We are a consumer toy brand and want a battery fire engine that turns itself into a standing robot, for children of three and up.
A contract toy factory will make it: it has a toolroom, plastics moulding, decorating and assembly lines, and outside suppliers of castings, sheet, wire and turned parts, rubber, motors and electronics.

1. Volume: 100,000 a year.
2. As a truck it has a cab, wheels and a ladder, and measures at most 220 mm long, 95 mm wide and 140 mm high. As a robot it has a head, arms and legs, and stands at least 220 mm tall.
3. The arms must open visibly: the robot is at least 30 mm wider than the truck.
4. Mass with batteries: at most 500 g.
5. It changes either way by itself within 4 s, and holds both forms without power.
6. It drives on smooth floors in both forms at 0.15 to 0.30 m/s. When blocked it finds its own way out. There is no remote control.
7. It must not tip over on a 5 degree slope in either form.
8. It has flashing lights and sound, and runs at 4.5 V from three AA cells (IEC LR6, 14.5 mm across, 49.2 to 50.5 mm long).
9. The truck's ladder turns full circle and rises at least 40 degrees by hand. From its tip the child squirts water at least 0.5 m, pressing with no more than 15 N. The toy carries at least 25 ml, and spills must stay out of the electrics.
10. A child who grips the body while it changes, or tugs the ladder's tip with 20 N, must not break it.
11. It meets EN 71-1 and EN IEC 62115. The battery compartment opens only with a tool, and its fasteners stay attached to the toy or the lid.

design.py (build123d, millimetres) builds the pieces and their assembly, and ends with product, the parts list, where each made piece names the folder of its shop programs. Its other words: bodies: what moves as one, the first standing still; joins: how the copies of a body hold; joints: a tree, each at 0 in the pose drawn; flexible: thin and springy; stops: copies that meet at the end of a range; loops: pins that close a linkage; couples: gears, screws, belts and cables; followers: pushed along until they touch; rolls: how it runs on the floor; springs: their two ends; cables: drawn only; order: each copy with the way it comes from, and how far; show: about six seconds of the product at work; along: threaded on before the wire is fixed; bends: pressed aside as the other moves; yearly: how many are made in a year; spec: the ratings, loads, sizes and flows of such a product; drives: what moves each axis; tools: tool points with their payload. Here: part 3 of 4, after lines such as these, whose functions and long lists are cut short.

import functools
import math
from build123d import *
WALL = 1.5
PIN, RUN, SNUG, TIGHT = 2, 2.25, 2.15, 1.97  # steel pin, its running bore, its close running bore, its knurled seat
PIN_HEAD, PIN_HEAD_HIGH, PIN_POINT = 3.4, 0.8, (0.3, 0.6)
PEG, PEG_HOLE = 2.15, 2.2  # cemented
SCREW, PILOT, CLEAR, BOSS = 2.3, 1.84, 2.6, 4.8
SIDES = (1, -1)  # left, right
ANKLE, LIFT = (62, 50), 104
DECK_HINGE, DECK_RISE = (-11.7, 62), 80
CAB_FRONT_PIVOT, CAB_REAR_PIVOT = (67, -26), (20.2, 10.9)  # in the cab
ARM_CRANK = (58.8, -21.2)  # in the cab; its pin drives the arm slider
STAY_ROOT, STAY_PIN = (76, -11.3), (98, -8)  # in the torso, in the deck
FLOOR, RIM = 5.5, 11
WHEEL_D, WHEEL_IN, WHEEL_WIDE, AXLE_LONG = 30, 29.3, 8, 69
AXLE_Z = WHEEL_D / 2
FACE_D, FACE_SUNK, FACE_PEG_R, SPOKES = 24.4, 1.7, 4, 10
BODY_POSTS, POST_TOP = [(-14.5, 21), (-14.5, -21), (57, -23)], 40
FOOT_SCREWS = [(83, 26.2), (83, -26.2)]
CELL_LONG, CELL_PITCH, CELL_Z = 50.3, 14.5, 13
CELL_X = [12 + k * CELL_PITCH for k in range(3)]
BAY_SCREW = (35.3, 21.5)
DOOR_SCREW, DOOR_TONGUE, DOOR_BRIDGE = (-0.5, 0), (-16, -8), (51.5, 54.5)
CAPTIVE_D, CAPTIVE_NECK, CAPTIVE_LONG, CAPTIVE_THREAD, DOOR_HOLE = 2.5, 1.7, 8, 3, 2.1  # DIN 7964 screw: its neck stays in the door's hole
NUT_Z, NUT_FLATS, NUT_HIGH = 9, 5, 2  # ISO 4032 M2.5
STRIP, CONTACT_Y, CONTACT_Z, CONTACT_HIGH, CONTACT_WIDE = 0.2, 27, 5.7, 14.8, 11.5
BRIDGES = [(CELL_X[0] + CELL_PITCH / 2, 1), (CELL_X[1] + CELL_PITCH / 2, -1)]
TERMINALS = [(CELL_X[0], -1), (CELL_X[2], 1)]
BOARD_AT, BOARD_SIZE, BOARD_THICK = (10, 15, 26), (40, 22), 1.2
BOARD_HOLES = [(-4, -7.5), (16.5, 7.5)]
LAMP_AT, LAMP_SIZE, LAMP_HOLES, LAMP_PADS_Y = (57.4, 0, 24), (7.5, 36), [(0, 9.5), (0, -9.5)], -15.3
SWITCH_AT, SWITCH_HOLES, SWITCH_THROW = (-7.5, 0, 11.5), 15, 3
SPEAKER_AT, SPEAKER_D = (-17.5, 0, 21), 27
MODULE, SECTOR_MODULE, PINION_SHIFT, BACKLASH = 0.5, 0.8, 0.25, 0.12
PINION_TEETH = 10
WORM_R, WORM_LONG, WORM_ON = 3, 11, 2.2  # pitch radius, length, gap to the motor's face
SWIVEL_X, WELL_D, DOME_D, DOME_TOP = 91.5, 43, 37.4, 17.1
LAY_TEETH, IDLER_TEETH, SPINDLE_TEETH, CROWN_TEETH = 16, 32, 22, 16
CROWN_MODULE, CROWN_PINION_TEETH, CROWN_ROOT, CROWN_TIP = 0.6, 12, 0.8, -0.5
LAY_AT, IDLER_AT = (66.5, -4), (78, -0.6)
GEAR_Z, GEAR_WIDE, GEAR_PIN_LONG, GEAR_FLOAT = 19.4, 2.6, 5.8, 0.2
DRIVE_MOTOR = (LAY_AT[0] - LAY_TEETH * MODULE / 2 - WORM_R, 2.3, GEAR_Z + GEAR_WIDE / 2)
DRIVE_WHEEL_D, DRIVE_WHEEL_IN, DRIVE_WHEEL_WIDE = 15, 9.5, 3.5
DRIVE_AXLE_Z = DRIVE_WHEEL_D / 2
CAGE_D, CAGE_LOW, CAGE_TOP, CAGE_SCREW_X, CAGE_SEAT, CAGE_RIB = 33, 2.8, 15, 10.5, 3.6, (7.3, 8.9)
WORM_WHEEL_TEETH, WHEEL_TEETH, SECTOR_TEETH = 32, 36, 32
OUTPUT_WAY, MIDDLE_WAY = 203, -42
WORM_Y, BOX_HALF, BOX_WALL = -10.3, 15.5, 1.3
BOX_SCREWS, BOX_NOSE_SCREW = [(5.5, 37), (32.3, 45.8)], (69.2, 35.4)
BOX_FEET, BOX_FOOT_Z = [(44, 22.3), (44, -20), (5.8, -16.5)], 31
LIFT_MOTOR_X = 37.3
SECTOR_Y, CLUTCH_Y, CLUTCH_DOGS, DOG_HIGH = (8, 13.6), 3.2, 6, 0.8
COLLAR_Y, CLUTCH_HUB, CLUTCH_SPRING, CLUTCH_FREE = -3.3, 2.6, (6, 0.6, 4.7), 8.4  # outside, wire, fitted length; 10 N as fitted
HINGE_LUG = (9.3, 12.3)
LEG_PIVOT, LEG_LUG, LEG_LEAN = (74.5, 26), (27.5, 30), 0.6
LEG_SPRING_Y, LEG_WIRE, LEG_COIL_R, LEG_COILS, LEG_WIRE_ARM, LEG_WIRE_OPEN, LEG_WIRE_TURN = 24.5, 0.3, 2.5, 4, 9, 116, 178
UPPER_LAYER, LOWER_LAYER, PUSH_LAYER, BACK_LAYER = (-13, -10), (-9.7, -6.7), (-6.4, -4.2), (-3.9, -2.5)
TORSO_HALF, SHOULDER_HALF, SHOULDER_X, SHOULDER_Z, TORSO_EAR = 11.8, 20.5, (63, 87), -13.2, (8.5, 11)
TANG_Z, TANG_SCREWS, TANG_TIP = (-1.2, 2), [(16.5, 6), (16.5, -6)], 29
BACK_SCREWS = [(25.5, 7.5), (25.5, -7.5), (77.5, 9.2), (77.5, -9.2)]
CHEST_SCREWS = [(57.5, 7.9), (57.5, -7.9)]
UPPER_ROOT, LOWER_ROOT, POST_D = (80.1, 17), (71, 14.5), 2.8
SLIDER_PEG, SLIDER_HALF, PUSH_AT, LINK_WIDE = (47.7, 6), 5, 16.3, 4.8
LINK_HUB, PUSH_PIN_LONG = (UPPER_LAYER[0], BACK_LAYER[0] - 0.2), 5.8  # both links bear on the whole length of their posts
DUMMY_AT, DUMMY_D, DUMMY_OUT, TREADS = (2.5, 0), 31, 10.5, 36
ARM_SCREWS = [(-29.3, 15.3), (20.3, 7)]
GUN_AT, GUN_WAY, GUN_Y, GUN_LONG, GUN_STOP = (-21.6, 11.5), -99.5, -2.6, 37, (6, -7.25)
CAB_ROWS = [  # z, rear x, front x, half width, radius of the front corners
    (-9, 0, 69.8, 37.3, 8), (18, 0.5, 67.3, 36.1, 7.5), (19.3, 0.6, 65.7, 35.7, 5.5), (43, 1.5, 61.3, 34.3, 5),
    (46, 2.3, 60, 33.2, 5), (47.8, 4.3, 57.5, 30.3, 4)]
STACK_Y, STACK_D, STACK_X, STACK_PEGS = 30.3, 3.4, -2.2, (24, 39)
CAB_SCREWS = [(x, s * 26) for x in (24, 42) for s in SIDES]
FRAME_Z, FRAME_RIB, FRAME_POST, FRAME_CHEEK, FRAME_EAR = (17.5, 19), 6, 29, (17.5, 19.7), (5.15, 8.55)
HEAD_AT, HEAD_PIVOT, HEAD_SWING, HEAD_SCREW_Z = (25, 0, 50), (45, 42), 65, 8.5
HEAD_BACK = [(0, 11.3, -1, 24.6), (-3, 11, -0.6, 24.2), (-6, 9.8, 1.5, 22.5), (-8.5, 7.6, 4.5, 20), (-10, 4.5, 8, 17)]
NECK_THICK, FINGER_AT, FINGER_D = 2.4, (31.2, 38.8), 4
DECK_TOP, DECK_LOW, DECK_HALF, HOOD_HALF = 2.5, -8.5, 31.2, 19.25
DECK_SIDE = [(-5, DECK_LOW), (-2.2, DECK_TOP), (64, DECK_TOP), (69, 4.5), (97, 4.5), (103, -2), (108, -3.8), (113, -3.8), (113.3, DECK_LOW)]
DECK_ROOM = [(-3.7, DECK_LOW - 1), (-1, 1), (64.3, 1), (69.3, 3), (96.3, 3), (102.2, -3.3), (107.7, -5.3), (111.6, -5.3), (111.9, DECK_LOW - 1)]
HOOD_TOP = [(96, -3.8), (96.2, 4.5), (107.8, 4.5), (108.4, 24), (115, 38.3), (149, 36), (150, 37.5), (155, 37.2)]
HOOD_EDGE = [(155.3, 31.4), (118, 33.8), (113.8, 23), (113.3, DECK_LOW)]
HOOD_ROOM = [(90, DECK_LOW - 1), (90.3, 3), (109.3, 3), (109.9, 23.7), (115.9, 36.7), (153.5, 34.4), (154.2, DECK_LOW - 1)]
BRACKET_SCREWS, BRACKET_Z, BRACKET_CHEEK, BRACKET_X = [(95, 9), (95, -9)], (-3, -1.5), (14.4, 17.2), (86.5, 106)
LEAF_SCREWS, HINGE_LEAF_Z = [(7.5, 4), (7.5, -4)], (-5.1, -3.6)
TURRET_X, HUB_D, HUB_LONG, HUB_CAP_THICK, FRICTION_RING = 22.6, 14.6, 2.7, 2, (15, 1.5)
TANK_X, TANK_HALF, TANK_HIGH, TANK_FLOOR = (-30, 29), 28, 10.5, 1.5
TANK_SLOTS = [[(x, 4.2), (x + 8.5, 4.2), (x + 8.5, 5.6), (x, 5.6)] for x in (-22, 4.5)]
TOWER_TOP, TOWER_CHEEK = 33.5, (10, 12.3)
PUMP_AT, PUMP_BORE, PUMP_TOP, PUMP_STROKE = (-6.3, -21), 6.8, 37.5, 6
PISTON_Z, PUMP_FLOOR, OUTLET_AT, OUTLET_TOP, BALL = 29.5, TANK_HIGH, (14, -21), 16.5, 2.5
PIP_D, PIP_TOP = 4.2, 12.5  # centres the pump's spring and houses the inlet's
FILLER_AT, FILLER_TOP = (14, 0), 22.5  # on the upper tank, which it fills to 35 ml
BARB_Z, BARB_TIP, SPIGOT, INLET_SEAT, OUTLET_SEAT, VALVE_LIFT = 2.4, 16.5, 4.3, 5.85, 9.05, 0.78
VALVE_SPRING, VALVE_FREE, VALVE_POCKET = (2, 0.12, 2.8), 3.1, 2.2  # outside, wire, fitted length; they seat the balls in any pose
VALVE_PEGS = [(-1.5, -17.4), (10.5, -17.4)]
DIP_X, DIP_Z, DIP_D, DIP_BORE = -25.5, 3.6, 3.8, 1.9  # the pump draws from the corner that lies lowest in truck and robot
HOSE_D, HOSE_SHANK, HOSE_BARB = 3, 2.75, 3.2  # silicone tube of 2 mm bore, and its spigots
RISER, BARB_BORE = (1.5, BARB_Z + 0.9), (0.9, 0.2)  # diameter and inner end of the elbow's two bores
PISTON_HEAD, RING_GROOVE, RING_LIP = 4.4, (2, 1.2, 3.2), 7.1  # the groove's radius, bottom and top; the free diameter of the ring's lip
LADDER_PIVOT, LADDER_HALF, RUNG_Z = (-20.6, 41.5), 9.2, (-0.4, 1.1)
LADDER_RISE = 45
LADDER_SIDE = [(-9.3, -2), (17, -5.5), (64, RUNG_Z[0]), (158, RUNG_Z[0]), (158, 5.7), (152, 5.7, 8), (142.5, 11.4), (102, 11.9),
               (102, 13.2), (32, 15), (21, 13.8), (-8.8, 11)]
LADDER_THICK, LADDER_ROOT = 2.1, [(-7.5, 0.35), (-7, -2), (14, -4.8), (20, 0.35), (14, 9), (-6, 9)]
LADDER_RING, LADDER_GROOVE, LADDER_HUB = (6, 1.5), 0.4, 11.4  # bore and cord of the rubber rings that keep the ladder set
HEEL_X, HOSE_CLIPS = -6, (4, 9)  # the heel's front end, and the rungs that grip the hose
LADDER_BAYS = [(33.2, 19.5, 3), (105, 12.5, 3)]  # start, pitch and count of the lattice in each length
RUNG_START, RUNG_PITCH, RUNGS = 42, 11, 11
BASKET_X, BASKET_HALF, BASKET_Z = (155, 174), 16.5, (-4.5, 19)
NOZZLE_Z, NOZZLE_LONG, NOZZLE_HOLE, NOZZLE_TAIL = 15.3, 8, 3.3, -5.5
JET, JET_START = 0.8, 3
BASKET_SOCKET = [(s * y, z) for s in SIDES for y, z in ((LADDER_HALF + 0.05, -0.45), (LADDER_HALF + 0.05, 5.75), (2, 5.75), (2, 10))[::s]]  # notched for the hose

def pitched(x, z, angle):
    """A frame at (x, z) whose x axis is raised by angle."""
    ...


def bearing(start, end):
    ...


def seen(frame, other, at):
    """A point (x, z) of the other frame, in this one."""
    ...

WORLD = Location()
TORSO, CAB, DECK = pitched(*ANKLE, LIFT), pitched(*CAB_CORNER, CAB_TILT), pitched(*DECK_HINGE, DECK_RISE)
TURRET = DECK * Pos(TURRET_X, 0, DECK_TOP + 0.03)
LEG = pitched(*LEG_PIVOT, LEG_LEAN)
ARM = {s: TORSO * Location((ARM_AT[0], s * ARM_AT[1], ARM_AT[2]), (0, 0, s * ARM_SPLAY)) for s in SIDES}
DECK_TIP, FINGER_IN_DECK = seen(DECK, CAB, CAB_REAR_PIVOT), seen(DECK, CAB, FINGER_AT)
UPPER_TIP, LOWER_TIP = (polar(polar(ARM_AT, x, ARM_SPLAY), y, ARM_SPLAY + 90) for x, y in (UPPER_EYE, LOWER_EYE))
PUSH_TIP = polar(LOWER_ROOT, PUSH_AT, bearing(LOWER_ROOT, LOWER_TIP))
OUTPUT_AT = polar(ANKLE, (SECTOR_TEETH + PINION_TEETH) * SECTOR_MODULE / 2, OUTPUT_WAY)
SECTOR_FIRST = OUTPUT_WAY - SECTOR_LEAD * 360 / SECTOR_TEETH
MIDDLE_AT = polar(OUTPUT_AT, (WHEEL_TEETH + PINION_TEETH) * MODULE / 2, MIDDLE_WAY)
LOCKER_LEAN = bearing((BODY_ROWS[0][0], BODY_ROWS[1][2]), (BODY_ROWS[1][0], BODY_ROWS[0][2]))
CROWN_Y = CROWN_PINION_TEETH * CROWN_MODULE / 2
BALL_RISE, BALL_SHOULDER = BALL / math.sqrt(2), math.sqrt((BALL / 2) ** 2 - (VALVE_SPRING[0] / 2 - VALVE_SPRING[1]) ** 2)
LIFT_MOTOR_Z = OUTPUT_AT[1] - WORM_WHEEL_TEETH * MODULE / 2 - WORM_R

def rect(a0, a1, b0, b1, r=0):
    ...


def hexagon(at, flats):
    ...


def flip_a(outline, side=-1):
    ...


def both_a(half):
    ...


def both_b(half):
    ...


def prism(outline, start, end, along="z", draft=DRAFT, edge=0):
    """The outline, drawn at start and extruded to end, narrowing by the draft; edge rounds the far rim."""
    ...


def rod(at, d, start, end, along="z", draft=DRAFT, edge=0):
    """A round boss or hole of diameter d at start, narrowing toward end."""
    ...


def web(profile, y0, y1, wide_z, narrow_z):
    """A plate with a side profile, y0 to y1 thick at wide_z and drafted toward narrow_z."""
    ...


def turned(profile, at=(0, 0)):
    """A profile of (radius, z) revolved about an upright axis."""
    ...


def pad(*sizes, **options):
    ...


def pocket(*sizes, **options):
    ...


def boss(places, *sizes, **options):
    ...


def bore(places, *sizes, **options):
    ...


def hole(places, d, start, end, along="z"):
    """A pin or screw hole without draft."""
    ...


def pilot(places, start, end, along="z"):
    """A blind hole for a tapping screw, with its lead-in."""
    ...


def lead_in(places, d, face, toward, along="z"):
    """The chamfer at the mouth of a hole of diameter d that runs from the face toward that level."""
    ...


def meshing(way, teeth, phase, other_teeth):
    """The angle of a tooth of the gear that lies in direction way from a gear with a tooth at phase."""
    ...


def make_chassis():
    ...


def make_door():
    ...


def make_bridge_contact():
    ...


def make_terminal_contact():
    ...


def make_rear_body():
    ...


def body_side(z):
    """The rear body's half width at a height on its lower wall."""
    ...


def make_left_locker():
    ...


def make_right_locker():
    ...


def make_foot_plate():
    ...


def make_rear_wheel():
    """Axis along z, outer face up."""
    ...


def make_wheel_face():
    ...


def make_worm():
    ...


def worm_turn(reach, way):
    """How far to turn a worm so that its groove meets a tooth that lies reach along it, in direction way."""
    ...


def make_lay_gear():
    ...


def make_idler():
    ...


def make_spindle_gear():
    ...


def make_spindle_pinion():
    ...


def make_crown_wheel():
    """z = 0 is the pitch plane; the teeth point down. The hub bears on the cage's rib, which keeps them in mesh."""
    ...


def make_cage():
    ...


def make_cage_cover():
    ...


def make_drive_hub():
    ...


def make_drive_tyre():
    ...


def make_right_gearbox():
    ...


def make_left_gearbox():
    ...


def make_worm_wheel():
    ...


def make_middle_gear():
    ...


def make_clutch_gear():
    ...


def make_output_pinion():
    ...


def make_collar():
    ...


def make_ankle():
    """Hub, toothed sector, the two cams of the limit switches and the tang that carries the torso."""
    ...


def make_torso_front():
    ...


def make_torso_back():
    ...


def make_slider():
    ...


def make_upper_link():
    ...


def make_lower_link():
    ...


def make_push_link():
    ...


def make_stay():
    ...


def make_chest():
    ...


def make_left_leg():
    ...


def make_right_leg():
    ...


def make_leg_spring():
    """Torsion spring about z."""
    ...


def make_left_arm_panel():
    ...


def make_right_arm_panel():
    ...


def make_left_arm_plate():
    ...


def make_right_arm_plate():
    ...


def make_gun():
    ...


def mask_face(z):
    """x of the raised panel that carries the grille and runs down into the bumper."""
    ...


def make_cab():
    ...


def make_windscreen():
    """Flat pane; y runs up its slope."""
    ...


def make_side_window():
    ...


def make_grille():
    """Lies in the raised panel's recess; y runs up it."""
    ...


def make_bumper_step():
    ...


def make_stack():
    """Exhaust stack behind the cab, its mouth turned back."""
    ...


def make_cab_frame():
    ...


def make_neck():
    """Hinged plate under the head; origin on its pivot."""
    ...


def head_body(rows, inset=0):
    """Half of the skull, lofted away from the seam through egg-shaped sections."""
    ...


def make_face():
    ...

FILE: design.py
def make_skull():
    with BuildPart() as part:
        add(head_body(HEAD_BACK))
        for s in SIDES:
            add(prism(flip_a([(12.6, 24.6), (10.2, 24.6), (7, 17), (6.5, 3), (9, 2.5), (13.3, 7.5), (13.4, 13)], s), 0, -11, "x")
                & prism([(0, 2), (-3.5, 2), (-9.5, 13), (-8.5, 15.5), (-5, 18), (-2.6, 25), (0, 25)], -15, 15, "y", 0))
        add(head_body(HEAD_BACK, 1.4), mode=Mode.SUBTRACT)
        add(rod((0, HEAD_SCREW_Z), 7.8, -10, -1.1, "x") & head_body(HEAD_BACK, 0.7))
        bore([(0, HEAD_SCREW_Z)], 5, -10.5, -2.3, "x")
        hole([(0, HEAD_SCREW_Z)], CLEAR, -3, 0, "x")
        pocket(rect(-4.2, 4.2, -3, 2), 0, -1.2, "x", 0)
    return part.part


# ---- Deck
def deck_plan(inset=0):
    return both_b([(-8, DECK_HALF - inset), (96 - inset * 0.4, DECK_HALF - inset), (101 - inset * 0.4, 28 - inset), (116, 28 - inset)])


def deck_skin(side=DECK_SIDE, inset=0):
    return prism(side, -40, 40, "y", 0) & prism(deck_plan(inset), DECK_LOW, 10, draft=2)


def hood_skin(side, inset=0):
    return prism(side, -40, 40, "y", 0) & prism(rect(80, 170, inset - HOOD_HALF, HOOD_HALF - inset), DECK_LOW, 45, draft=0.6)


def make_deck():
    with BuildPart() as part:
        add([deck_skin(), hood_skin(HOOD_TOP + HOOD_EDGE + [(112, DECK_LOW), (112, -4.5)])])
        add([deck_skin(DECK_ROOM, WALL), hood_skin(HOOD_ROOM, 1.45)], mode=Mode.SUBTRACT)
        pocket(rect(-7, 3.2, -HINGE_LUG[1] - 0.9, HINGE_LUG[1] + 0.9), DECK_LOW, 5, draft=0)
        pocket(rect(-7, 0, -DECK_HALF + WALL + 0.05, DECK_HALF - WALL - 0.05), DECK_LOW, -2.5, draft=2)
        boss([(TURRET_X, 0)], 23.8, 1.2, -2.2)  # ring that stiffens the turret's seat
        bore([(TURRET_X, 0)], 21, -2.2, 1)
        hole([(TURRET_X, 0)], HUB_D + 0.3, 0, 5)
        pad(rect(51.5, 52.7, -29.6, 29.6), 1.2, -1.8, draft=0)
        pad(rect(9.3, 10.8, -29.9, 29.9), 1.2, HINGE_LEAF_Z[1], draft=0.6)  # the hinge leaf bears on this rib
        pad(rect(3.3, 9.5, -29.6, 29.6), 1.2, -0.3, draft=0)  # pad and gussets under the turret's heel
        for y in (-14, -4, 4, 14):
            pad(rect(3.4, 9.6, y - 0.7, y + 0.7), 0, HINGE_LEAF_Z[1] + 0.1, draft=0.6)
        pad(rect(9.5, TURRET_X + 2, 12.5, 13.7), 1.2, -0.6, draft=0)
        pad(rect(TURRET_X - 7.5, TURRET_X - 0.5, 11.8, 15), 1.2, -1.6, draft=0)
        for s in SIDES:  # the bracket bears on these ribs, before and behind its screws
            for x in (BRACKET_X[0] + 0.2, BRACKET_X[1] - 1.6):
                pad(rect(x, x + 1.3, s * 4, s * 16.5), 3.2, BRACKET_Z[1], draft=0.6)
        x, z = STAY_PIN  # notch through which the stay's pin is pressed
        pocket([(x - 2.3, DECK_LOW), (x - 2.1, z + 2.1, 1.9), (x + 2.1, z + 2.1, 1.9), (x + 2.3, DECK_LOW)], 25, 35, "y", 0)
        for places, top, low in ((LEAF_SCREWS, 1.2, HINGE_LEAF_Z[1]), (BRACKET_SCREWS, 3.2, BRACKET_Z[1])):
            boss(places, BOSS, top, low)
            pilot(places, low, top + 0.5)
    return part.part


def make_hinge_leaf():
    low, high = HINGE_LEAF_Z
    with BuildPart() as part:
        pad(rect(2, 10.7, -HINGE_LUG[0] + 0.3, HINGE_LUG[0] - 0.3, 1), low, high, draft=0)
        for s in SIDES:
            add(web([(-2.5, low), (-2.3, 2.3, 2.2), (2.3, 2.3, 2.2), (2.8, -0.6), (8.8, -0.6), (9, low)], s * 6.7, s * (HINGE_LUG[0] - 0.2), low, 4))
        hole([(0, 0)], RUN, -10, 10, "y")
        hole(LEAF_SCREWS, CLEAR, low, high)
    return part.part


def bracket_spine():
    """Upper edge of the deck bracket's cheeks, from the screwed plate to the finger that lifts the head."""
    (x, z), (fx, fz) = DECK_TIP, FINGER_IN_DECK
    return [(BRACKET_X[0], BRACKET_Z[1]), (BRACKET_X[1], BRACKET_Z[1]), (x, z + 3.3), (fx, fz + FINGER_D / 2)]


def make_bracket():
    (x, z), (fx, fz), (low, high), r = DECK_TIP, FINGER_IN_DECK, BRACKET_Z, FINGER_D / 2
    cheek = bracket_spine() + [(fx, fz - r), (x, z - 3), (118, z - 2), (103, -6), (86.8, -5)]
    with BuildPart() as part:
        pad(rect(*BRACKET_X, -BRACKET_CHEEK[1] + 0.5, BRACKET_CHEEK[1] - 0.5), high, low, draft=0)
        pocket(rect(88.7, 102.5, -1.9, 1.9), high, low, draft=0)
        for s in SIDES:
            add(web(cheek, s * BRACKET_CHEEK[0], s * BRACKET_CHEEK[1], high, -20))
            boss([FINGER_IN_DECK], FINGER_D + 0.02, s * 10.8, s * (BRACKET_CHEEK[1] - 0.3), "y", 0)
            add(web([(91, low), (STAY_PIN[0] - 2.7, STAY_PIN[1] - 2.6, 2.3), (STAY_PIN[0] + 2.7, STAY_PIN[1] - 2.6, 2.3), (103, low)], s * 1.9, s * 4.4, low, -14))
        hole([DECK_TIP], RUN, -20, 20, "y")
        hole([STAY_PIN], TIGHT, -6, 6, "y")
        lead_in([STAY_PIN], TIGHT, 4.35, 0, "y")
        hole(BRACKET_SCREWS, CLEAR, low, high)
    return part.part


# ---- Turret with its tank and pump, ladder and basket
def tank_plan(inset=0):
    return both_b([(TANK_X[0] + inset, TANK_HALF - inset, 4 - inset), (TANK_X[1] - inset, TANK_HALF - inset, 15 - inset)])


def tank_body(inset=0, edge=0):
    """Base, upper tank and tower, or the room that lies inset within them."""
    i, low = inset, TANK_FLOOR
    base = prism(tank_plan(i), low, TANK_HIGH - i, draft=3, edge=edge)
    upper = prism(both_b([(TANK_X[0] + 0.8 + i, 16.3 - i, 3 - i), (25 - i, 16.3 - i, 13 - i)]), TANK_HIGH - 2, 19.5 - i, draft=3, edge=edge * 1.5)
    tower = prism([(TANK_X[0] + 1.5 + i, 17), (TANK_X[0] + 2.2 + i, TOWER_TOP - i), (-7 - i * 0.6, TOWER_TOP - i), (4 - i * 1.2, 17)], -20, 20, "y", 0)
    return base + upper + (tower & prism(rect(-40, 20, -13.3 + i, 13.3 - i), 17, 40, draft=2))


def spring_roof(seat):
    """z of the face that bears the spring of the ball on that seat."""
    return seat + BALL_RISE + BALL_SHOULDER + VALVE_SPRING[2]

def make_tank():
    (x, z), floor = LADDER_PIVOT, TANK_HIGH - WALL
    with BuildPart() as part:
        add(tank_body(0, 1))
        for s in SIDES:
            add(web([(x - 5.6, TOWER_TOP), (x - 5, z + 5.4, 4), (x + 5, z + 5.4, 4), (x + 13, TOWER_TOP)], s * (TOWER_CHEEK[0] - 0.1), s * TOWER_CHEEK[1], TOWER_TOP, 50))
        pocket(both_a([(TOWER_CHEEK[0] - 0.1, z + 4.1), (TOWER_CHEEK[0] + 0.7, z + 5.6)]), x - 8, x + 10, "x", 0)  # lead-in for the ladder's rings
        pad(rect(-9.2, -7.6, -9.6, 9.6), TOWER_TOP, z + ladder_height(-7.6 - x, 0), draft=0)  # the ladder lies here
        # the raised ladder's heel lands flat on this wedge
        toe, top = (seen(WORLD, pitched(x, z, LADDER_RISE), (at, ladder_height(at, 0) - 0.02)) for at in (LADDER_SIDE[0][0], HEEL_X))
        pad([(toe[0], TOWER_TOP - 0.5), toe, top, (top[0] + 1.2, TOWER_TOP - 0.5)], -TOWER_CHEEK[0] - 0.5, TOWER_CHEEK[0] + 0.5, "y", 0)
        boss([PUMP_AT], 12.6, TANK_HIGH - 0.5, 16.5, draft=3, edge=0.8)
        boss([PUMP_AT], 11.4, 16, 24, draft=2, edge=0.6)
        boss([PUMP_AT], 10, 23, PUMP_TOP)
        boss([OUTLET_AT], 8, TANK_HIGH - 0.5, OUTLET_TOP)
        boss([FILLER_AT], 9, 19, FILLER_TOP)
        add(tank_body(WALL), mode=Mode.SUBTRACT)
        # pump barrel, inlet spring's pocket, pegs of the valve plate, outlet valve seat and filler
        bore([PUMP_AT], PUMP_BORE, PUMP_TOP, PUMP_FLOOR, draft=0.55)
        lead_in([PUMP_AT], PUMP_BORE, PUMP_TOP, 0)
        boss([PUMP_AT], PIP_D, PUMP_FLOOR, PIP_TOP)
        pocket(rect(PUMP_AT[0] - 2.2, PUMP_AT[0] + 2.2, PUMP_AT[1] - 0.5, PUMP_AT[1] + 0.5), PIP_TOP, floor)
        hole([PUMP_AT], VALVE_POCKET, floor, spring_roof(INLET_SEAT))
        boss(VALVE_PEGS, PEG, floor, floor - 2.4, draft=0, edge=0.5)
        add(turned([(0, floor), (0.75, floor), (0.75, OUTLET_SEAT + 0.75), (2.2, OUTLET_SEAT + 2.2), (2.3, OUTLET_TOP), (0, OUTLET_TOP)], OUTLET_AT), mode=Mode.SUBTRACT)
        bore([FILLER_AT], 5.3, FILLER_TOP, 17)
        bore([FILLER_AT], 7.2, FILLER_TOP, FILLER_TOP - 1.2, draft=40)
        hole([LADDER_PIVOT], TIGHT, -15, 15, "y")
        lead_in([LADDER_PIVOT], TIGHT, 0.1 - TOWER_CHEEK[1], 0, "y")
        for s in SIDES:
            for slot in TANK_SLOTS:
                pocket(slot, s * (TANK_HALF - 0.9), s * 30, "y", 0)
    return part.part


def make_tank_floor():
    with BuildPart() as part:
        pad(tank_plan(), TANK_FLOOR, 0, draft=0)
        pad(tank_plan(WALL + 0.15), TANK_FLOOR, TANK_FLOOR + 1.2, draft=0)  # lip that locates the tank for cementing
        pocket(tank_plan(2.8), TANK_FLOOR + 1.2, TANK_FLOOR, draft=0)
        boss([(0, 0)], HUB_D, 0, -HUB_LONG, draft=0)
        bore([(0, 0)], HUB_D - 3, -HUB_LONG, 0, draft=0)
        for rib in (rect(-6.5, 6.5, -0.6, 0.6), rect(-0.6, 0.6, -6.5, 6.5)):  # they also key the cap
            pad(rib, 0, -HUB_LONG, draft=0)
        boss([(0, 0)], BOSS, 0, -HUB_LONG, draft=0)
        boss([(0, 0)], BOSS, TANK_FLOOR, 5.2, draft=0)
        pilot([(0, 0)], -HUB_LONG, 4)
    return part.part


def make_hub_cap():
    top, seat = -HUB_LONG, -HUB_LONG - HUB_CAP_THICK
    with BuildPart() as part:
        add(turned([(CLEAR / 2, top), (9.3, top), (9.2, seat - 0.6), (7.3, seat - 0.6), (7, seat), (CLEAR / 2, seat)]))
        for a in SIDES:  # lugs between the hub's ribs keep the turret from undoing the screw
            for b in SIDES:
                pad(rect(a * 2.7, a * 4.6, b * 0.7, b * 3.2), top, top + 1.3, draft=0)
    return part.part


def make_valve_plate():
    (x0, y), (x1, _), top = PUMP_AT, OUTLET_AT, TANK_HIGH - WALL
    with BuildPart() as part:
        pad(rect(x0 - 4.5, x1 + 3.3, y - 3.6, y + 5.8, 2.5), top, top - 2.4, draft=0)
        boss([PUMP_AT], 5.6, top - 2.4, DIP_Z - DIP_D / 2 + 0.1)
        boss([(y, DIP_Z)], DIP_D, x0, DIP_X, "x", 0)
        pad(rect(x0 - 4.5, x0, y - DIP_D / 2 - 0.1, y + DIP_D / 2 + 0.1), top - 2.4, DIP_Z)
        bore([(y, DIP_Z)], DIP_BORE, DIP_X, x0, "x", 0.55)
        pocket(rect(x0, x1 + 0.8, y - 0.8, y + 0.8), top, top - 1.1, draft=0)
        add(turned([(0, DIP_Z - 0.85), (0.75, DIP_Z - 0.85), (0.75, INLET_SEAT + 0.75), (1.75, INLET_SEAT + 1.75), (1.8, top), (0, top)], PUMP_AT), mode=Mode.SUBTRACT)
        hole(VALVE_PEGS, PEG_HOLE, top - 2.4, top)
    return part.part


def barb(tip, way):
    """Profile of a hose spigot, 4 long, from its tip."""
    return [(HOSE_SHANK / 2, tip), (HOSE_BARB / 2, tip + way * 1.8), (HOSE_SHANK / 2, tip + way * 1.9), (HOSE_SHANK / 2, tip + way * 4)]


def make_outlet_elbow():
    """Origin on the valve's mouth."""
    with BuildPart() as part:
        add(turned([(0, -SPIGOT), (2.18, -SPIGOT), (2.25, 0), (3.4, 0), (3.4, 5.4, 0.7), (0, 5.4)]))
        add(turned([(0, 0), (2.1, 0), (2.1, 4.5), (2.3, 5), (2.3, 8), (2, 12.5), *barb(BARB_TIP, -1)[::-1], (0, BARB_TIP)]).rotate(Axis.Y, 90).moved(Pos(0, 0, BARB_Z)))
        hole([(0, 0)], *RISER, -SPIGOT)
        hole([(0, 0)], VALVE_POCKET, spring_roof(OUTLET_SEAT) - OUTLET_TOP, -SPIGOT)
        pocket(rect(-0.6, 0.6, -3, 3), -SPIGOT, 1 - SPIGOT, draft=0)  # keeps the ball off the bore
        hole([(0, BARB_Z)], *BARB_BORE, BARB_TIP, "x")
    return part.part


def make_filler_plug():
    with BuildPart() as part:
        add(turned([(0.5, 1.5), (0.5, 0), (1.2, 0), (1.3, -3.5), (2.5, -3.5), (2.75, -2.8), (2.75, 0), (4, 0), (4, 1.5)]))
        pad(rect(3, 10, -2, 2, 1.5), 0, 1.5, draft=0)
    return part.part


def make_piston():
    (r, low, high), land = RING_GROOVE, PUMP_BORE / 2 - 0.25
    with BuildPart() as part:
        add(turned([(0, 2.8), (1, 2.8), (1.05, 0), (land, 0), (land, low), (r, low), (r, high), (land, high), (land, PISTON_HEAD), (2, PISTON_HEAD), (2, 15.2),
                    (1.4, 15.2), (1.4, 18), (0, 18)]))
    return part.part


def make_piston_ring():
    """U-cup, drawn free: its thin lip follows the barrel's draft and scatter with about 1 N of drag, and the pressure seals it."""
    (r, low, high), lip = RING_GROOVE, RING_LIP / 2
    with BuildPart() as part:
        add(turned([(r - 0.15, low + 0.05), (r + 0.4, low + 0.05), (r + 0.5, high - 0.7), (r + 0.75, high - 0.7), (lip - 0.45, low + 0.05), (lip, low + 0.05),
                    (r + 1.1, high), (r - 0.15, high)]))
    return part.part


def make_pump_cap():
    low = PISTON_Z + PISTON_HEAD - PUMP_TOP
    with BuildPart() as part:
        add(turned([(2.15, low), (PUMP_BORE / 2 - 0.08, low), (PUMP_BORE / 2 - 0.03, 0), (4.7, 0), (4.6, 1.2), (2.15, 1.2)]))
    return part.part


def make_button():
    with BuildPart() as part:
        add(turned([(1.43, 0), (2.8, 0), (3, 1.6), (5.6, 2.2), (5.6, 3.5, 0.6), (0, 4.2), (0, 2.85), (1.43, 2.85)]))
    return part.part


def ladder_height(x, edge):
    """z of the ladder's lower (0) or upper (1) edge."""
    line = LADDER_SIDE[:4] if edge == 0 else LADDER_SIDE[:3:-1]
    (x0, z0), (x1, z1) = next((a, b) for a, b in zip(line, line[1:]) if a[0] <= x <= b[0] and a[0] < b[0])
    return z0 + (z1 - z0) * (x - x0) / (x1 - x0)


def ladder_windows():
    low = lambda x: (x, max(ladder_height(x, 0), -0.9) + 2.6)
    high = lambda x: (x, ladder_height(x, 1) - 1.9)
    out = [[low(93), low(100), high(100), high(95.2)], [low(144.5), low(149.5), (149.5, 4.2), (144.5, 7.4)]]
    for start, pitch, count in LADDER_BAYS:
        for k in range(count):
            x, gap = start + k * pitch, 0.07 * pitch + 0.25
            out.append([high(x + gap), low(x + pitch / 2 - 0.4), low(x + pitch / 2 + 0.4), high(x + pitch - gap)])
            if k:
                out.append([low(x - pitch / 2 + gap + 0.5), low(x + pitch / 2 - gap - 0.5), high(x)])
    return out


def ladder_channel(side=LADDER_THICK):
    """The room between the ladder's sides, which widens above and below the rungs."""
    inner = LADDER_HALF - side
    return prism(both_a([(inner + 0.4, sum(RUNG_Z) / 2 - 35), (inner, sum(RUNG_Z) / 2), (inner + 0.4, sum(RUNG_Z) / 2 + 35)]), -30, 180, "x", 0)


def make_ladder():
    inner, (tail_x, tail_z) = LADDER_HALF - LADDER_THICK, LADDER_SIDE[0]
    with BuildPart() as part:
        pad(LADDER_SIDE, -LADDER_HALF, LADDER_HALF, "y", 0)
        add(ladder_channel(), mode=Mode.SUBTRACT)
        # thicker sides round the pivot, and the heel that stops the ladder at its top
        add(prism(LADDER_ROOT, -inner - 0.5, inner + 0.5, "y", 0) - ladder_channel(3))
        add(rod((0, 0), LADDER_HUB, -LADDER_HALF, LADDER_HALF, "y", 0) - ladder_channel(3))
        pad([(tail_x, tail_z), (HEEL_X, ladder_height(HEEL_X, 0)), (HEEL_X, RUNG_Z[1]), (tail_x, RUNG_Z[1])], -inner - 0.5, inner + 0.5, "y", 0)
        for x0, x1 in [(3, 35), (155.2, 158)] + [(RUNG_START + k * RUNG_PITCH, RUNG_START + k * RUNG_PITCH + 4) for k in range(RUNGS - 1)]:
            pad(rect(x0, x1, -inner - 0.5, inner + 0.5), *RUNG_Z, draft=0)
        add([prism(window, -12, 12, "y", 0) for window in ladder_windows()], mode=Mode.SUBTRACT)
        for s in SIDES:
            hole([(0, 0)], LADDER_RING[0] + 2 * LADDER_RING[1] + 0.5, s * LADDER_HALF, s * (LADDER_HALF - LADDER_GROOVE), "y")
            boss([(0, 0)], LADDER_RING[0], s * (LADDER_HALF - LADDER_GROOVE), s * (TOWER_CHEEK[0] - 0.15), "y", 0)
            for x in (RUNG_START + k * RUNG_PITCH for k in HOSE_CLIPS):
                pad(rect(x + 0.3, x + 3.7, s * (HOSE_D / 2 - 0.1), s * (HOSE_D / 2 + 1.1)), RUNG_Z[1], RUNG_Z[1] + HOSE_D, draft=0.6)
        hole([(0, 0)], RUN, -12, 12, "y")
    return part.part


def make_basket():
    (x0, x1), (low, high), half = BASKET_X, BASKET_Z, BASKET_HALF
    with BuildPart() as part:
        pad(rect(x0, x1, -half, half, 1.8), high, low, draft=2)
        for s in SIDES:
            pad([(x0 + 1.2, high - 0.5), (x1 - 2.5, high - 0.5), (x1 - 2.5, high - 6), (x0 + 1.2, high - 6)], s * (half - 1), s * (half + 1.2), "y", 8)
            pad([(x0 + 1.2, 10), (x1 - 5, 10), (x1 - 5, 5), (x0 + 1.6, -3), (x0 + 1.2, -3)], s * (half - 1.3), s * (half + 0.2), "y", 8)
        pocket(rect(x0 + WALL, x1 - WALL, -half + WALL, half - WALL, 0.8), high, low + WALL, draft=2)
        for x in (x0 + 3.5, x0 + 7):
            pad(rect(x, x + 1.6, -11.5, 11.5, 0.5), low + 0.2, low - 1, draft=8)
        pocket(BASKET_SOCKET, x0 - 1, x0 + 3.5, "x", 0)
        hole([(0, NOZZLE_Z)], NOZZLE_HOLE, x1 - 3, x1 + 1, "x")
    return part.part


def make_nozzle():
    with BuildPart() as part:
        add(turned([(0, NOZZLE_TAIL), *barb(NOZZLE_TAIL, 1), (NOZZLE_HOLE / 2 - 0.03, -WALL), (NOZZLE_HOLE / 2 - 0.03, 0), (2.6, 0), (2.55, 3.5), (2.1, 4),
                    (2, NOZZLE_LONG, 0.4), (0, NOZZLE_LONG)]))
        hole([(0, 0)], BARB_BORE[0], NOZZLE_TAIL, JET_START)
        hole([(0, 0)], JET, JET_START, NOZZLE_LONG)
    return part.part


# ---- Boards, pins and springs
def make_board():
    with BuildPart() as part:
        pad(rect(-BOARD_SIZE[0] / 2, BOARD_SIZE[0] / 2, -BOARD_SIZE[1] / 2, BOARD_SIZE[1] / 2), 0, BOARD_THICK, draft=0)
        hole(BOARD_HOLES, CLEAR, 0, BOARD_THICK)
    return part.part


def make_lamp_board():
    with BuildPart() as part:
        pad(rect(-LAMP_SIZE[0] / 2, LAMP_SIZE[0] / 2, -LAMP_SIZE[1] / 2, LAMP_SIZE[1] / 2), 0, BOARD_THICK, draft=0)
        hole(LAMP_HOLES, CLEAR, 0, BOARD_THICK)
    return part.part


def pin_profile(long, headed):
    """Steel pin from z = 0 to long, with a lead-in at its tip and its head below."""
    r, head, (taper, point_long) = PIN / 2, PIN_HEAD / 2, PIN_POINT
    start = [(0, -PIN_HEAD_HIGH), (head - 0.2, -PIN_HEAD_HIGH), (head, 0.2 - PIN_HEAD_HIGH), (head, 0), (r, 0)] if headed else [(0, 0), (r - taper, 0), (r, point_long)]
    return start + [(r, long - point_long), (r - taper, long), (0, long)]


@functools.cache
def make_pin(long, headed):
    with BuildPart() as part:
        add(turned(pin_profile(long, headed)))
    return part.part


def make_coil(outer, wire, long):
    with BuildPart() as part:
        add(turned(rect(outer / 2 - wire, outer / 2, 0, long)))
    return part.part


# ---- Bought parts
@functools.cache
def make_screw(long):
    r = SCREW / 2
    with BuildPart() as part:
        add(turned([(0, -long), (0.25, -long), (r, 1.84 - long), (r, 0), (2.2, 0), (2.2, 1.1), (1.45, 1.9), (0, 1.9)]))
        for outline in (rect(-1.1, 1.1, -0.25, 0.25), rect(-0.25, 0.25, -1.1, 1.1)):
            pocket(outline, 1.9, 0.9, draft=0)
    return part.part


def make_door_screw():
    r, neck, run = CAPTIVE_D / 2, CAPTIVE_NECK / 2, CAPTIVE_THREAD - CAPTIVE_LONG
    with BuildPart() as part:
        add(turned([(0, -CAPTIVE_LONG), (r - 0.3, -CAPTIVE_LONG), (r, 0.3 - CAPTIVE_LONG), (r, run), (neck, run), (neck, 0), (2.5, 0), (2.5, 1.1), (1.6, 2), (0, 2)]))
        for outline in (rect(-1.2, 1.2, -0.25, 0.25), rect(-0.25, 0.25, -1.2, 1.2)):
            pocket(outline, 2, 0.9, draft=0)
    return part.part


def make_nut():
    with BuildPart() as part:
        pad(hexagon((0, 0), NUT_FLATS), 0, NUT_HIGH, draft=0)
        hole([(0, 0)], CAPTIVE_D, 0, NUT_HIGH)
    return part.part


def make_motor():
    """130 size; its flats face along y."""
    with BuildPart() as part:
        add(rod((0, 0), 20, -25, 0, draft=0) & prism(rect(-11, 11, -7.5, 7.5), -25, 0, draft=0))
        boss([(0, 0)], 10, -25, -27, draft=0)
        boss([(0, 0)], 6, 0, 1.6, draft=0)
        hole([(0, 0)], PIN + 0.04, -24, 1.6)
    return part.part


def make_motor_shaft():
    with BuildPart() as part:
        boss([(0, 0)], PIN, -23.95, 9.5, draft=0)
    return part.part


def make_cell():
    with BuildPart() as part:
        add(turned([(0, 0), (6.75, 0), (7.15, 0.5), (7.15, 48.6), (6.75, 49.1), (2.55, 49.1), (2.55, CELL_LONG), (0, CELL_LONG)]))
    return part.part


def make_switch():
    with BuildPart() as part:
        pad(rect(-2.9, 2.9, -9.8, 9.8, 1), 0, 0.5, draft=0)
        pad(rect(-2.9, 2.9, -5.1, 5.1), 0, 5, draft=0)
        for y in (-3, 0, 3):
            pad(rect(-0.7, 0.7, y - 0.2, y + 0.2), 5, 7.5, draft=0)
        pocket(rect(-1.6, 1.6, -3, 3), 0, 0.5, draft=0)
        pocket(rect(-2.1, 2.1, -4, 4), 0.5, 3.1, draft=0)
        hole([(0, s * SWITCH_HOLES / 2) for s in SIDES], CLEAR, 0, 0.5)
    return part.part


def make_switch_knob():
    with BuildPart() as part:
        pad(rect(-1.5, 1.5, -1.5, 1.5), 0.55, -7, draft=0)
        pad(rect(-2, 2, -2.5, 2.5), 0.55, 3, draft=0)
    return part.part


def make_limit_switch():
    """Leaf switch with leaves of 0.1 phosphor bronze, drawn open; origin on its screw hole, its leaves pointing back."""
    with BuildPart() as part:
        pad([(-2.1, -2.8), (2.7, -2.8), (2.7, 5), (0.6, 6.5), (0.6, 9), (-0.8, 9), (-0.8, 6.5), (-2.1, 5)], 0, 4.2, "y", 0)
        pad([(0, 8.5), (0, 8.6), (-6.2, 8.6), (-6.7, 10.2, 0.5), (-7.7, 10.2, 0.5), (-8.2, 8.6), (-8.7, 8.6), (-8.7, 8.5), (-8.13, 8.5),
             (-7.63, 10.1, 0.4), (-6.77, 10.1, 0.4), (-6.27, 8.5)], 0.5, 3.7, "y", 0)  # with a hump for the cam
        pad(rect(-8.7, 0, 8, 8.1), 0.5, 3.7, "y", 0)
        hole([(0, 0)], CLEAR, 0, 4.2, "y")
    return part.part


def make_speaker():
    r = SPEAKER_D / 2
    with BuildPart() as part:
        add(turned([(0, 0.8), (r - 1.5, 0.8), (r - 1.5, 0), (r, 0), (r, 2.2), (r - 3, 2.2), (7.5, 3), (7.5, 4.8), (0, 4.8)]))
    return part.part


def make_ring(bore_d, cord):
    with BuildPart() as part:
        Torus((bore_d + cord) / 2, cord / 2)
    return part.part


def make_ball():
    with BuildPart() as part:
        Sphere(BALL / 2)
    return part.part


def make_washer():
    with BuildPart() as part:
        add(turned(rect(1.35, 3, 0, 0.5)))
    return part.part


# ---- Where the pieces sit
def aim(frame, x, y, z, way):
    """A place in the frame whose z axis points the given way."""
    return frame * Plane((x, y, z), z_dir=way).location


def across(frame, at, y, side=1, turn=0):
    """A place at (x, z) whose z axis points to the left (side 1) or right, with its x axis raised by turn."""
    return frame * Pos(at[0], y, at[1]) * Rot(0, -turn, 0) * Rot(-90 * side, 0, 0)


def upright(frame, at, z, turn=0):
    return frame * Pos(at[0], at[1], z) * Rot(0, 0, turn)


def point(frame, x, y, z):
    return [round(v, 3) for v in (frame * Pos(x, y, z)).position]


def heading(frame, x, y, z):
    return [round(v, 5) for v in (frame * Pos(x, y, z)).position - frame.position]


def link_place(root, tip, layer, side):
    return upright(TORSO, (root[0], side * root[1]), layer[0], side * bearing(root, tip))


def cab_room(z):
    """x of the front and y of the side, inside the cab, where the panes lie."""
    (z0, _, x0, y0, _), (z1, _, x1, y1, _) = CAB_ROWS[2:4]
    share = (z - z0 + 0.3 * WALL) / (z1 - z0 + 0.2 * WALL)
    return x0 - WALL + (x1 - x0) * share, y0 - WALL + (y1 - y0) * share


UP, DOWN, LEFT, RIGHT, AHEAD, BACK = (0, 0, 1), (0, 0, -1), (0, 1, 0), (0, -1, 0), (1, 0, 0), (-1, 0, 0)
NAMES = {1: "Left", -1: "Right"}
SWIVEL_AT, REAR_AXLE, DRIVE_AXLE = (SWIVEL_X, 0), (0, AXLE_Z), (SWIVEL_X, DRIVE_AXLE_Z)
VALVES = {"inlet": (*PUMP_AT, INLET_SEAT + BALL_RISE), "outlet": (*OUTLET_AT, OUTLET_SEAT + BALL_RISE)}
PANE_Z, CELL_WAYS = 31.2, (-1, 1, -1)
DOOR_SEAT = aim(WORLD, *DOOR_SCREW, FLOOR - WALL, DOWN)
STAY_END = seen(TORSO, DECK, STAY_PIN)
STAY = TORSO * pitched(*STAY_ROOT, bearing(STAY_ROOT, STAY_END))
HEAD = CAB * Pos(*HEAD_AT)
GUN = {s: ARM[s] * Pos(0, s * GUN_Y, 0) * pitched(*GUN_AT, GUN_WAY) for s in SIDES}
WINDSCREEN_AT = CAB * Plane((cab_room(PANE_Z)[0], 0, PANE_Z), x_dir=RIGHT, z_dir=(-1, 0, cab_room(1)[0] - cab_room(0)[0])).location
WINDOW_AT = {s: CAB * Plane((28.5, s * cab_room(PANE_Z)[1], PANE_Z), x_dir=AHEAD, z_dir=(0, -s, cab_room(1)[1] - cab_room(0)[1])).location for s in SIDES}
GRILLE_AT = CAB * Plane((mask_face(0) - 1.2, 0, 0), x_dir=LEFT, z_dir=(1, 0, mask_face(0) - mask_face(1))).location
LEG_COIL = LEG_COILS * (LEG_WIRE + 0.01)
LEG_SPRING = {s: across(WORLD, LEG_PIVOT, s * (LEG_SPRING_Y + LEG_COIL / 2) + LEG_COIL / 2, -1, LEG_WIRE_TURN) for s in SIDES}
TRAVEL_MOTOR = Pos(*DRIVE_MOTOR) * Rot(90, 0, 0)
LIFT_MOTOR = Pos(LIFT_MOTOR_X, WORM_Y, LIFT_MOTOR_Z) * Rot(0, 90, 0)

# the angle of one tooth of each gear, so that the trains mesh as they stand
IDLER_TURN = meshing(bearing(LAY_AT, IDLER_AT), LAY_TEETH, 180, IDLER_TEETH)
SPINDLE_TURN = meshing(bearing(IDLER_AT, SWIVEL_AT), IDLER_TEETH, IDLER_TURN, SPINDLE_TEETH)
TRAVEL_WORM_TURN = worm_turn(DRIVE_MOTOR[1] - WORM_ON - LAY_AT[1], 0)
OUTPUT_TURN = meshing(OUTPUT_WAY, SECTOR_TEETH, SECTOR_FIRST, PINION_TEETH)
MIDDLE_TURN = meshing(MIDDLE_WAY, WHEEL_TEETH, OUTPUT_TURN, PINION_TEETH)
WORM_WHEEL_TURN = meshing(MIDDLE_WAY + 180, WHEEL_TEETH, MIDDLE_TURN, PINION_TEETH)
LIFT_WORM_TURN = worm_turn(OUTPUT_AT[0] - LIFT_MOTOR_X - WORM_ON + math.radians(WORM_WHEEL_TURN + 90) * WORM_WHEEL_TEETH * MODULE / 2, 180)

SCREW_NAMES = {5: "Short screw", 6: "Screw", 8: "Long screw", 16: "Gearbox screw"}
SEATS = {  # length and places of the screws; z points toward the driver
    "body": (8, [aim(WORLD, x, y, POST_TOP - WALL, DOWN) for x, y in BODY_POSTS + [BAY_SCREW]]),
    "foot": (8, [aim(WORLD, x, y, 8, DOWN) for x, y in FOOT_SCREWS]),
    "switch": (5, [Pos(SWITCH_AT[0], s * SWITCH_HOLES / 2, SWITCH_AT[2] + 0.5) for s in SIDES]),
    "board": (6, [Pos(*BOARD_AT) * Pos(x, y, BOARD_THICK) for x, y in BOARD_HOLES]),
    "cage": (6, [aim(WORLD, SWIVEL_X + s * CAGE_SCREW_X, 0, CAGE_SEAT, DOWN) for s in SIDES]),
    "halves": (8, [across(WORLD, at, -2.5, -1) for at in BOX_SCREWS]),
    "nose": (16, [across(WORLD, BOX_NOSE_SCREW, -5.7, -1)]),
    "gearbox": (8, [Pos(x, y, BOX_FOOT_Z + 2) for x, y in BOX_FEET]),
    "tang": (8, [TORSO * Pos(x, y, TANG_Z[1]) for x, y in TANG_SCREWS]),
    "back": (6, [TORSO * Pos(x, y, BACK_LAYER[1]) for x, y in BACK_SCREWS]),
    "chest": (8, [TORSO * Pos(x, y, -9.9) for x, y in CHEST_SCREWS]),
    **{NAMES[s] + " arm": (6, [across(ARM[s], at, 0, -s) for at in ARM_SCREWS]) for s in SIDES},
    **{NAMES[s] + " gun": (6, [across(ARM[s], GUN_AT, s * (2 * GUN_Y - 0.3), -s)]) for s in SIDES},
    "cab": (8, [aim(CAB, x, y, FRAME_POST - WALL, DOWN) for x, y in CAB_SCREWS]),
    "lamp": (6, [CAB * Pos(*LAMP_AT) * Pos(x, y, BOARD_THICK) for x, y in LAMP_HOLES]),
    "head": (8, [aim(HEAD, -2.3, 0, HEAD_SCREW_Z, BACK)]),
    "leaf": (6, [aim(DECK, x, y, HINGE_LEAF_Z[0], DOWN) for x, y in LEAF_SCREWS]),
    "bracket": (6, [aim(DECK, x, y, BRACKET_Z[0], DOWN) for x, y in BRACKET_SCREWS]),
    "turret": (8, [aim(TURRET, 0, 0, -HUB_LONG - HUB_CAP_THICK, DOWN)])}
PINS = {  # length, whether headed, and where the knurl lies along each steel pin
    "Rear axle": (AXLE_LONG, False, [(0.7, 5), (AXLE_LONG - 5, AXLE_LONG - 0.7)]), "Drive axle": (26, False, [(0.7, 3.5), (16.4, 19.9), (22.5, 25.3)]),
    "Output shaft": (34, False, [(12.4, 14.9), (22, 29)]), "Middle shaft": (31, False, [(9.5, 16.5)]),
    "Crank pin": (16.4, False, [(0.7, 2.7)]), "Spindle": (12, False, [(0.7, 3), (9.1, 11.3)]), "Cab pin": (39.4, True, [(0.3, 2)]),
    "Ankle pin": (33, True, [(0.3, 2.1)]), "Hinge pin": (24.5, True, [(0.3, 2.4), (22.4, 23.8)]), "Leg pin": (17, True, [(0.3, 2.3)]),
    "Link pin": (10.4, True, [(0.3, 1.7)]), "Gear pin": (GEAR_PIN_LONG, True, [(3.2, 5.1)]), "Push pin": (PUSH_PIN_LONG, True, [(2.9, 5.1)])}


def seats(long):
    return [place for length, places in SEATS.values() if length == long for place in places]


def screws(*groups):
    """Names of the screws of these groups."""
    count, names = {}, []
    for group, (long, places) in SEATS.items():
        first = count.get(long, 0)
        count[long] = first + len(places)
        names += [f"{SCREW_NAMES[long]}-{first + k + 1}" for k in range(len(places)) if group in groups]
    return names


def steel(name):
    return make_pin(*PINS[name][:2])


if __name__ == "__main__":
    bridge, terminal, cell, motor, motor_shaft, worm = make_bridge_contact(), make_terminal_contact(), make_cell(), make_motor(), make_motor_shaft(), make_worm()
    rear_wheel, wheel_face, hub, tyre, limit_switch = make_rear_wheel(), make_wheel_face(), make_drive_hub(), make_drive_tyre(), make_limit_switch()
    upper_link, lower_link, push_link, gun, washer = make_upper_link(), make_lower_link(), make_push_link(), make_gun(), make_washer()
    leg_spring, side_window, stack, ball = make_leg_spring(), make_side_window(), make_stack(), make_ball()
    valve_spring = make_coil(*VALVE_SPRING)
    assembly = Compound(children=[
        WORLD * make_chassis(),  # Chassis-1
        WORLD * make_door(),  # Cell door-1
        DOOR_SEAT * make_door_screw(),  # Door screw-1
        upright(WORLD, DOOR_SCREW, NUT_Z) * make_nut(),  # Door nut-1
        WORLD * make_rear_body(),  # Rear body-1
        WORLD * make_foot_plate(),  # Foot plate-1
        Pos(0, body_side(0), 0) * Rot(LOCKER_LEAN, 0, 0) * make_left_locker(),  # Left locker-1
        Pos(0, -body_side(0), 0) * Rot(-LOCKER_LEAN, 0, 0) * make_right_locker(),  # Right locker-1
        *[Pos(x, s * CONTACT_Y, CONTACT_Z) * Rot(0, 0, 90 - 90 * s) * Rot(90, 0, 0) * bridge for x, s in BRIDGES],  # Bridge contact
        *[Pos(x, s * CONTACT_Y, CONTACT_Z) * Rot(0, 0, 90 - 90 * s) * Rot(90, 0, 0) * terminal for x, s in TERMINALS],  # Terminal contact
        *[across(WORLD, (x, CELL_Z), -s * CELL_LONG / 2, s) * cell for x, s in zip(CELL_X, CELL_WAYS)],  # Cell
        Pos(*SWITCH_AT) * make_switch(),  # Switch-1
        Pos(*SWITCH_AT) * Pos(0, SWITCH_THROW / 2, 0) * make_switch_knob(),  # Switch knob-1
        aim(WORLD, *SPEAKER_AT, AHEAD) * make_speaker(),  # Speaker-1
        Pos(*BOARD_AT) * make_board(),  # Main board-1
        across(WORLD, REAR_AXLE, -AXLE_LONG / 2) * steel("Rear axle"),  # Rear axle-1
        *[across(WORLD, REAR_AXLE, s * WHEEL_IN, s) * rear_wheel for s in SIDES],  # Rear wheel
        across(WORLD, REAR_AXLE, WHEEL_IN + WHEEL_WIDE - FACE_SUNK) * wheel_face,  # Wheel face-1
        across(WORLD, REAR_AXLE, -WHEEL_IN - WHEEL_WIDE + FACE_SUNK, -1) * wheel_face,  # Wheel face-2
        across(ARM[1], DUMMY_AT, DUMMY_OUT - FACE_SUNK) * wheel_face,  # Wheel face-3
        across(ARM[-1], DUMMY_AT, FACE_SUNK - DUMMY_OUT, -1) * wheel_face,  # Wheel face-4
        *[place * Rot(0, 0, 90) * motor for place in (TRAVEL_MOTOR, LIFT_MOTOR)],  # Motor
        *[place * motor_shaft for place in (TRAVEL_MOTOR, LIFT_MOTOR)],  # Motor shaft
        upright(TRAVEL_MOTOR, (0, 0), WORM_ON, TRAVEL_WORM_TURN) * worm,  # Worm-1
        upright(LIFT_MOTOR, (0, 0), WORM_ON, LIFT_WORM_TURN) * worm,  # Worm-2
        upright(WORLD, LAY_AT, GEAR_Z, 180) * make_lay_gear(),  # Lay gear-1
        upright(WORLD, IDLER_AT, GEAR_Z, IDLER_TURN) * make_idler(),  # Idler-1
        *[aim(WORLD, *at, GEAR_Z + GEAR_WIDE + GEAR_FLOAT, DOWN) * steel("Gear pin") for at in (LAY_AT, IDLER_AT)],  # Gear pin
        upright(WORLD, SWIVEL_AT, GEAR_Z, SPINDLE_TURN) * make_spindle_gear(),  # Spindle gear-1

        upright(WORLD, SWIVEL_AT, 10.4) * steel("Spindle"),  # Spindle-1
        upright(WORLD, SWIVEL_AT, CAGE_TOP - 1.4 - GEAR_WIDE, 180 / CROWN_PINION_TEETH) * make_spindle_pinion(),  # Spindle pinion-1
        upright(WORLD, SWIVEL_AT, 0) * make_cage(),  # Cage-1
        upright(WORLD, SWIVEL_AT, 0) * make_cage_cover(),  # Cage cover-1
        across(WORLD, DRIVE_AXLE, -DRIVE_WHEEL_IN - DRIVE_WHEEL_WIDE) * steel("Drive axle"),  # Drive axle-1
        across(WORLD, DRIVE_AXLE, CROWN_Y) * make_crown_wheel(),  # Crown wheel-1
        *[across(WORLD, DRIVE_AXLE, s * DRIVE_WHEEL_IN, s) * hub for s in SIDES],  # Drive hub
        *[across(WORLD, DRIVE_AXLE, s * DRIVE_WHEEL_IN, s) * tyre for s in SIDES],  # Drive tyre
        WORLD * make_right_gearbox(),  # Right gearbox half-1
        WORLD * make_left_gearbox(),  # Left gearbox half-1
        across(WORLD, OUTPUT_AT, -BOX_HALF) * steel("Output shaft"),  # Output shaft-1
        across(WORLD, MIDDLE_AT, -BOX_HALF) * steel("Middle shaft"),  # Middle shaft-1
        across(WORLD, OUTPUT_AT, WORM_Y, 1, WORM_WHEEL_TURN) * make_worm_wheel(),  # Worm wheel-1
        across(WORLD, MIDDLE_AT, -6.5, 1, MIDDLE_TURN) * make_middle_gear(),  # Middle gear-1
        across(WORLD, OUTPUT_AT, CLUTCH_Y, 1, OUTPUT_TURN) * make_clutch_gear(),  # Clutch gear-1
        across(WORLD, OUTPUT_AT, CLUTCH_Y, 1, OUTPUT_TURN) * make_output_pinion(),  # Output pinion-1
        across(WORLD, OUTPUT_AT, COLLAR_Y) * make_collar(),  # Collar-1
        across(WORLD, OUTPUT_AT, CLUTCH_Y - CLUTCH_SPRING[2]) * make_coil(*CLUTCH_SPRING),  # Clutch spring-1
        *[Pos(BOX_NOSE_SCREW[0], y, BOX_NOSE_SCREW[1]) * limit_switch for y in (0, -4.2)],  # Limit switch
        across(WORLD, ANKLE, BOX_HALF + 1, -1) * steel("Ankle pin"),  # Ankle pin-1
        TORSO * make_ankle(),  # Ankle-1
        TORSO * make_torso_front(),  # Torso front-1
        TORSO * make_torso_back(),  # Torso back-1
        TORSO * make_chest(),  # Chest-1
        TORSO * make_slider(),  # Slider-1
        STAY * make_stay(),  # Stay-1
        *[link_place(UPPER_ROOT, UPPER_TIP, UPPER_LAYER, s) * upper_link for s in SIDES],  # Upper link
        *[link_place(LOWER_ROOT, LOWER_TIP, LOWER_LAYER, s) * lower_link for s in SIDES],  # Lower link
        *[link_place(SLIDER_PEG, PUSH_TIP, PUSH_LAYER, s) * push_link for s in SIDES],  # Push link
        *[aim(TORSO, PUSH_TIP[0], s * PUSH_TIP[1], PUSH_LAYER[1] + 0.2, DOWN) * steel("Push pin") for s in SIDES],  # Push pin
        LEG * make_left_leg(),  # Left leg-1
        LEG * make_right_leg(),  # Right leg-1
        *[LEG_SPRING[s] * leg_spring for s in SIDES],  # Leg spring
        *[across(WORLD, LEG_PIVOT, s * LEG_LUG[1], -s) * steel("Leg pin") for s in SIDES],  # Leg pin
        ARM[1] * make_left_arm_plate(),  # Left arm plate-1
        ARM[-1] * make_right_arm_plate(),  # Right arm plate-1
        ARM[1] * make_left_arm_panel(),  # Left arm panel-1
        ARM[-1] * make_right_arm_panel(),  # Right arm panel-1
        *[GUN[s] * gun for s in SIDES],  # Gun
        *[across(ARM[s], GUN_AT, s * (2 * GUN_Y + 0.2), -s) * washer for s in SIDES],  # Washer
        aim(TORSO, UPPER_TIP[0], UPPER_TIP[1], LOWER_LAYER[1] + 2, DOWN) * steel("Link pin"),  # Link pin-1
        aim(TORSO, LOWER_TIP[0], LOWER_TIP[1], LOWER_LAYER[1] + 2, DOWN) * steel("Link pin"),  # Link pin-2
        aim(TORSO, UPPER_TIP[0], -UPPER_TIP[1], LOWER_LAYER[1] + 2, DOWN) * steel("Link pin"),  # Link pin-3
        aim(TORSO, LOWER_TIP[0], -LOWER_TIP[1], LOWER_LAYER[1] + 2, DOWN) * steel("Link pin"),  # Link pin-4
        across(DECK, STAY_PIN, 4.4, -1) * steel("Link pin"),  # Link pin-5
        CAB * make_cab(),  # Cab-1
        CAB * make_cab_frame(),  # Cab frame-1
        WINDSCREEN_AT * make_windscreen(),  # Windscreen-1
        *[WINDOW_AT[s] * side_window for s in SIDES],  # Side window
        GRILLE_AT * make_grille(),  # Grille-1
        CAB * make_bumper_step(),  # Bumper step-1
        *[CAB * Pos(0, s * STACK_Y, 0) * stack for s in SIDES],  # Stack
        CAB * Pos(*LAMP_AT) * make_lamp_board(),  # Lamp board-1
        across(CAB, ARM_CRANK, -8.2) * steel("Crank pin"),  # Crank pin-1
        *[across(CAB, at, -FRAME_CHEEK[1]) * steel("Cab pin") for at in (CAB_REAR_PIVOT, HEAD_PIVOT)],  # Cab pin
        across(WORLD, DECK_HINGE, -HINGE_LUG[1] + 0.05) * steel("Hinge pin"),  # Hinge pin-1
        across(CAB, CAB_FRONT_PIVOT, -TORSO_EAR[1] - 0.25) * steel("Hinge pin"),  # Hinge pin-2
        across(TURRET, LADDER_PIVOT, -TOWER_CHEEK[1]) * steel("Hinge pin"),  # Hinge pin-3
        CAB * pitched(*HEAD_PIVOT, 0) * make_neck(),  # Neck-1
        HEAD * make_face(),  # Face-1
        HEAD * make_skull(),  # Skull-1
        DECK * make_deck(),  # Deck-1
        DECK * make_hinge_leaf(),  # Hinge leaf-1
        DECK * make_bracket(),  # Deck bracket-1
        TURRET * make_tank(),  # Tank-1
        TURRET * make_tank_floor(),  # Tank floor-1
        TURRET * make_hub_cap(),  # Hub cap-1
        TURRET * Pos(0, 0, -(HUB_LONG + WALL) / 2) * make_ring(*FRICTION_RING),  # Friction ring-1
        TURRET * make_valve_plate(),  # Valve plate-1
        *[TURRET * Pos(*at) * ball for at in VALVES.values()],  # Valve ball
        *[TURRET * Pos(x, y, z + BALL_SHOULDER) * valve_spring for x, y, z in VALVES.values()],  # Valve spring
        upright(TURRET, OUTLET_AT, OUTLET_TOP) * make_outlet_elbow(),  # Outlet elbow-1
        upright(TURRET, FILLER_AT, FILLER_TOP) * make_filler_plug(),  # Filler plug-1
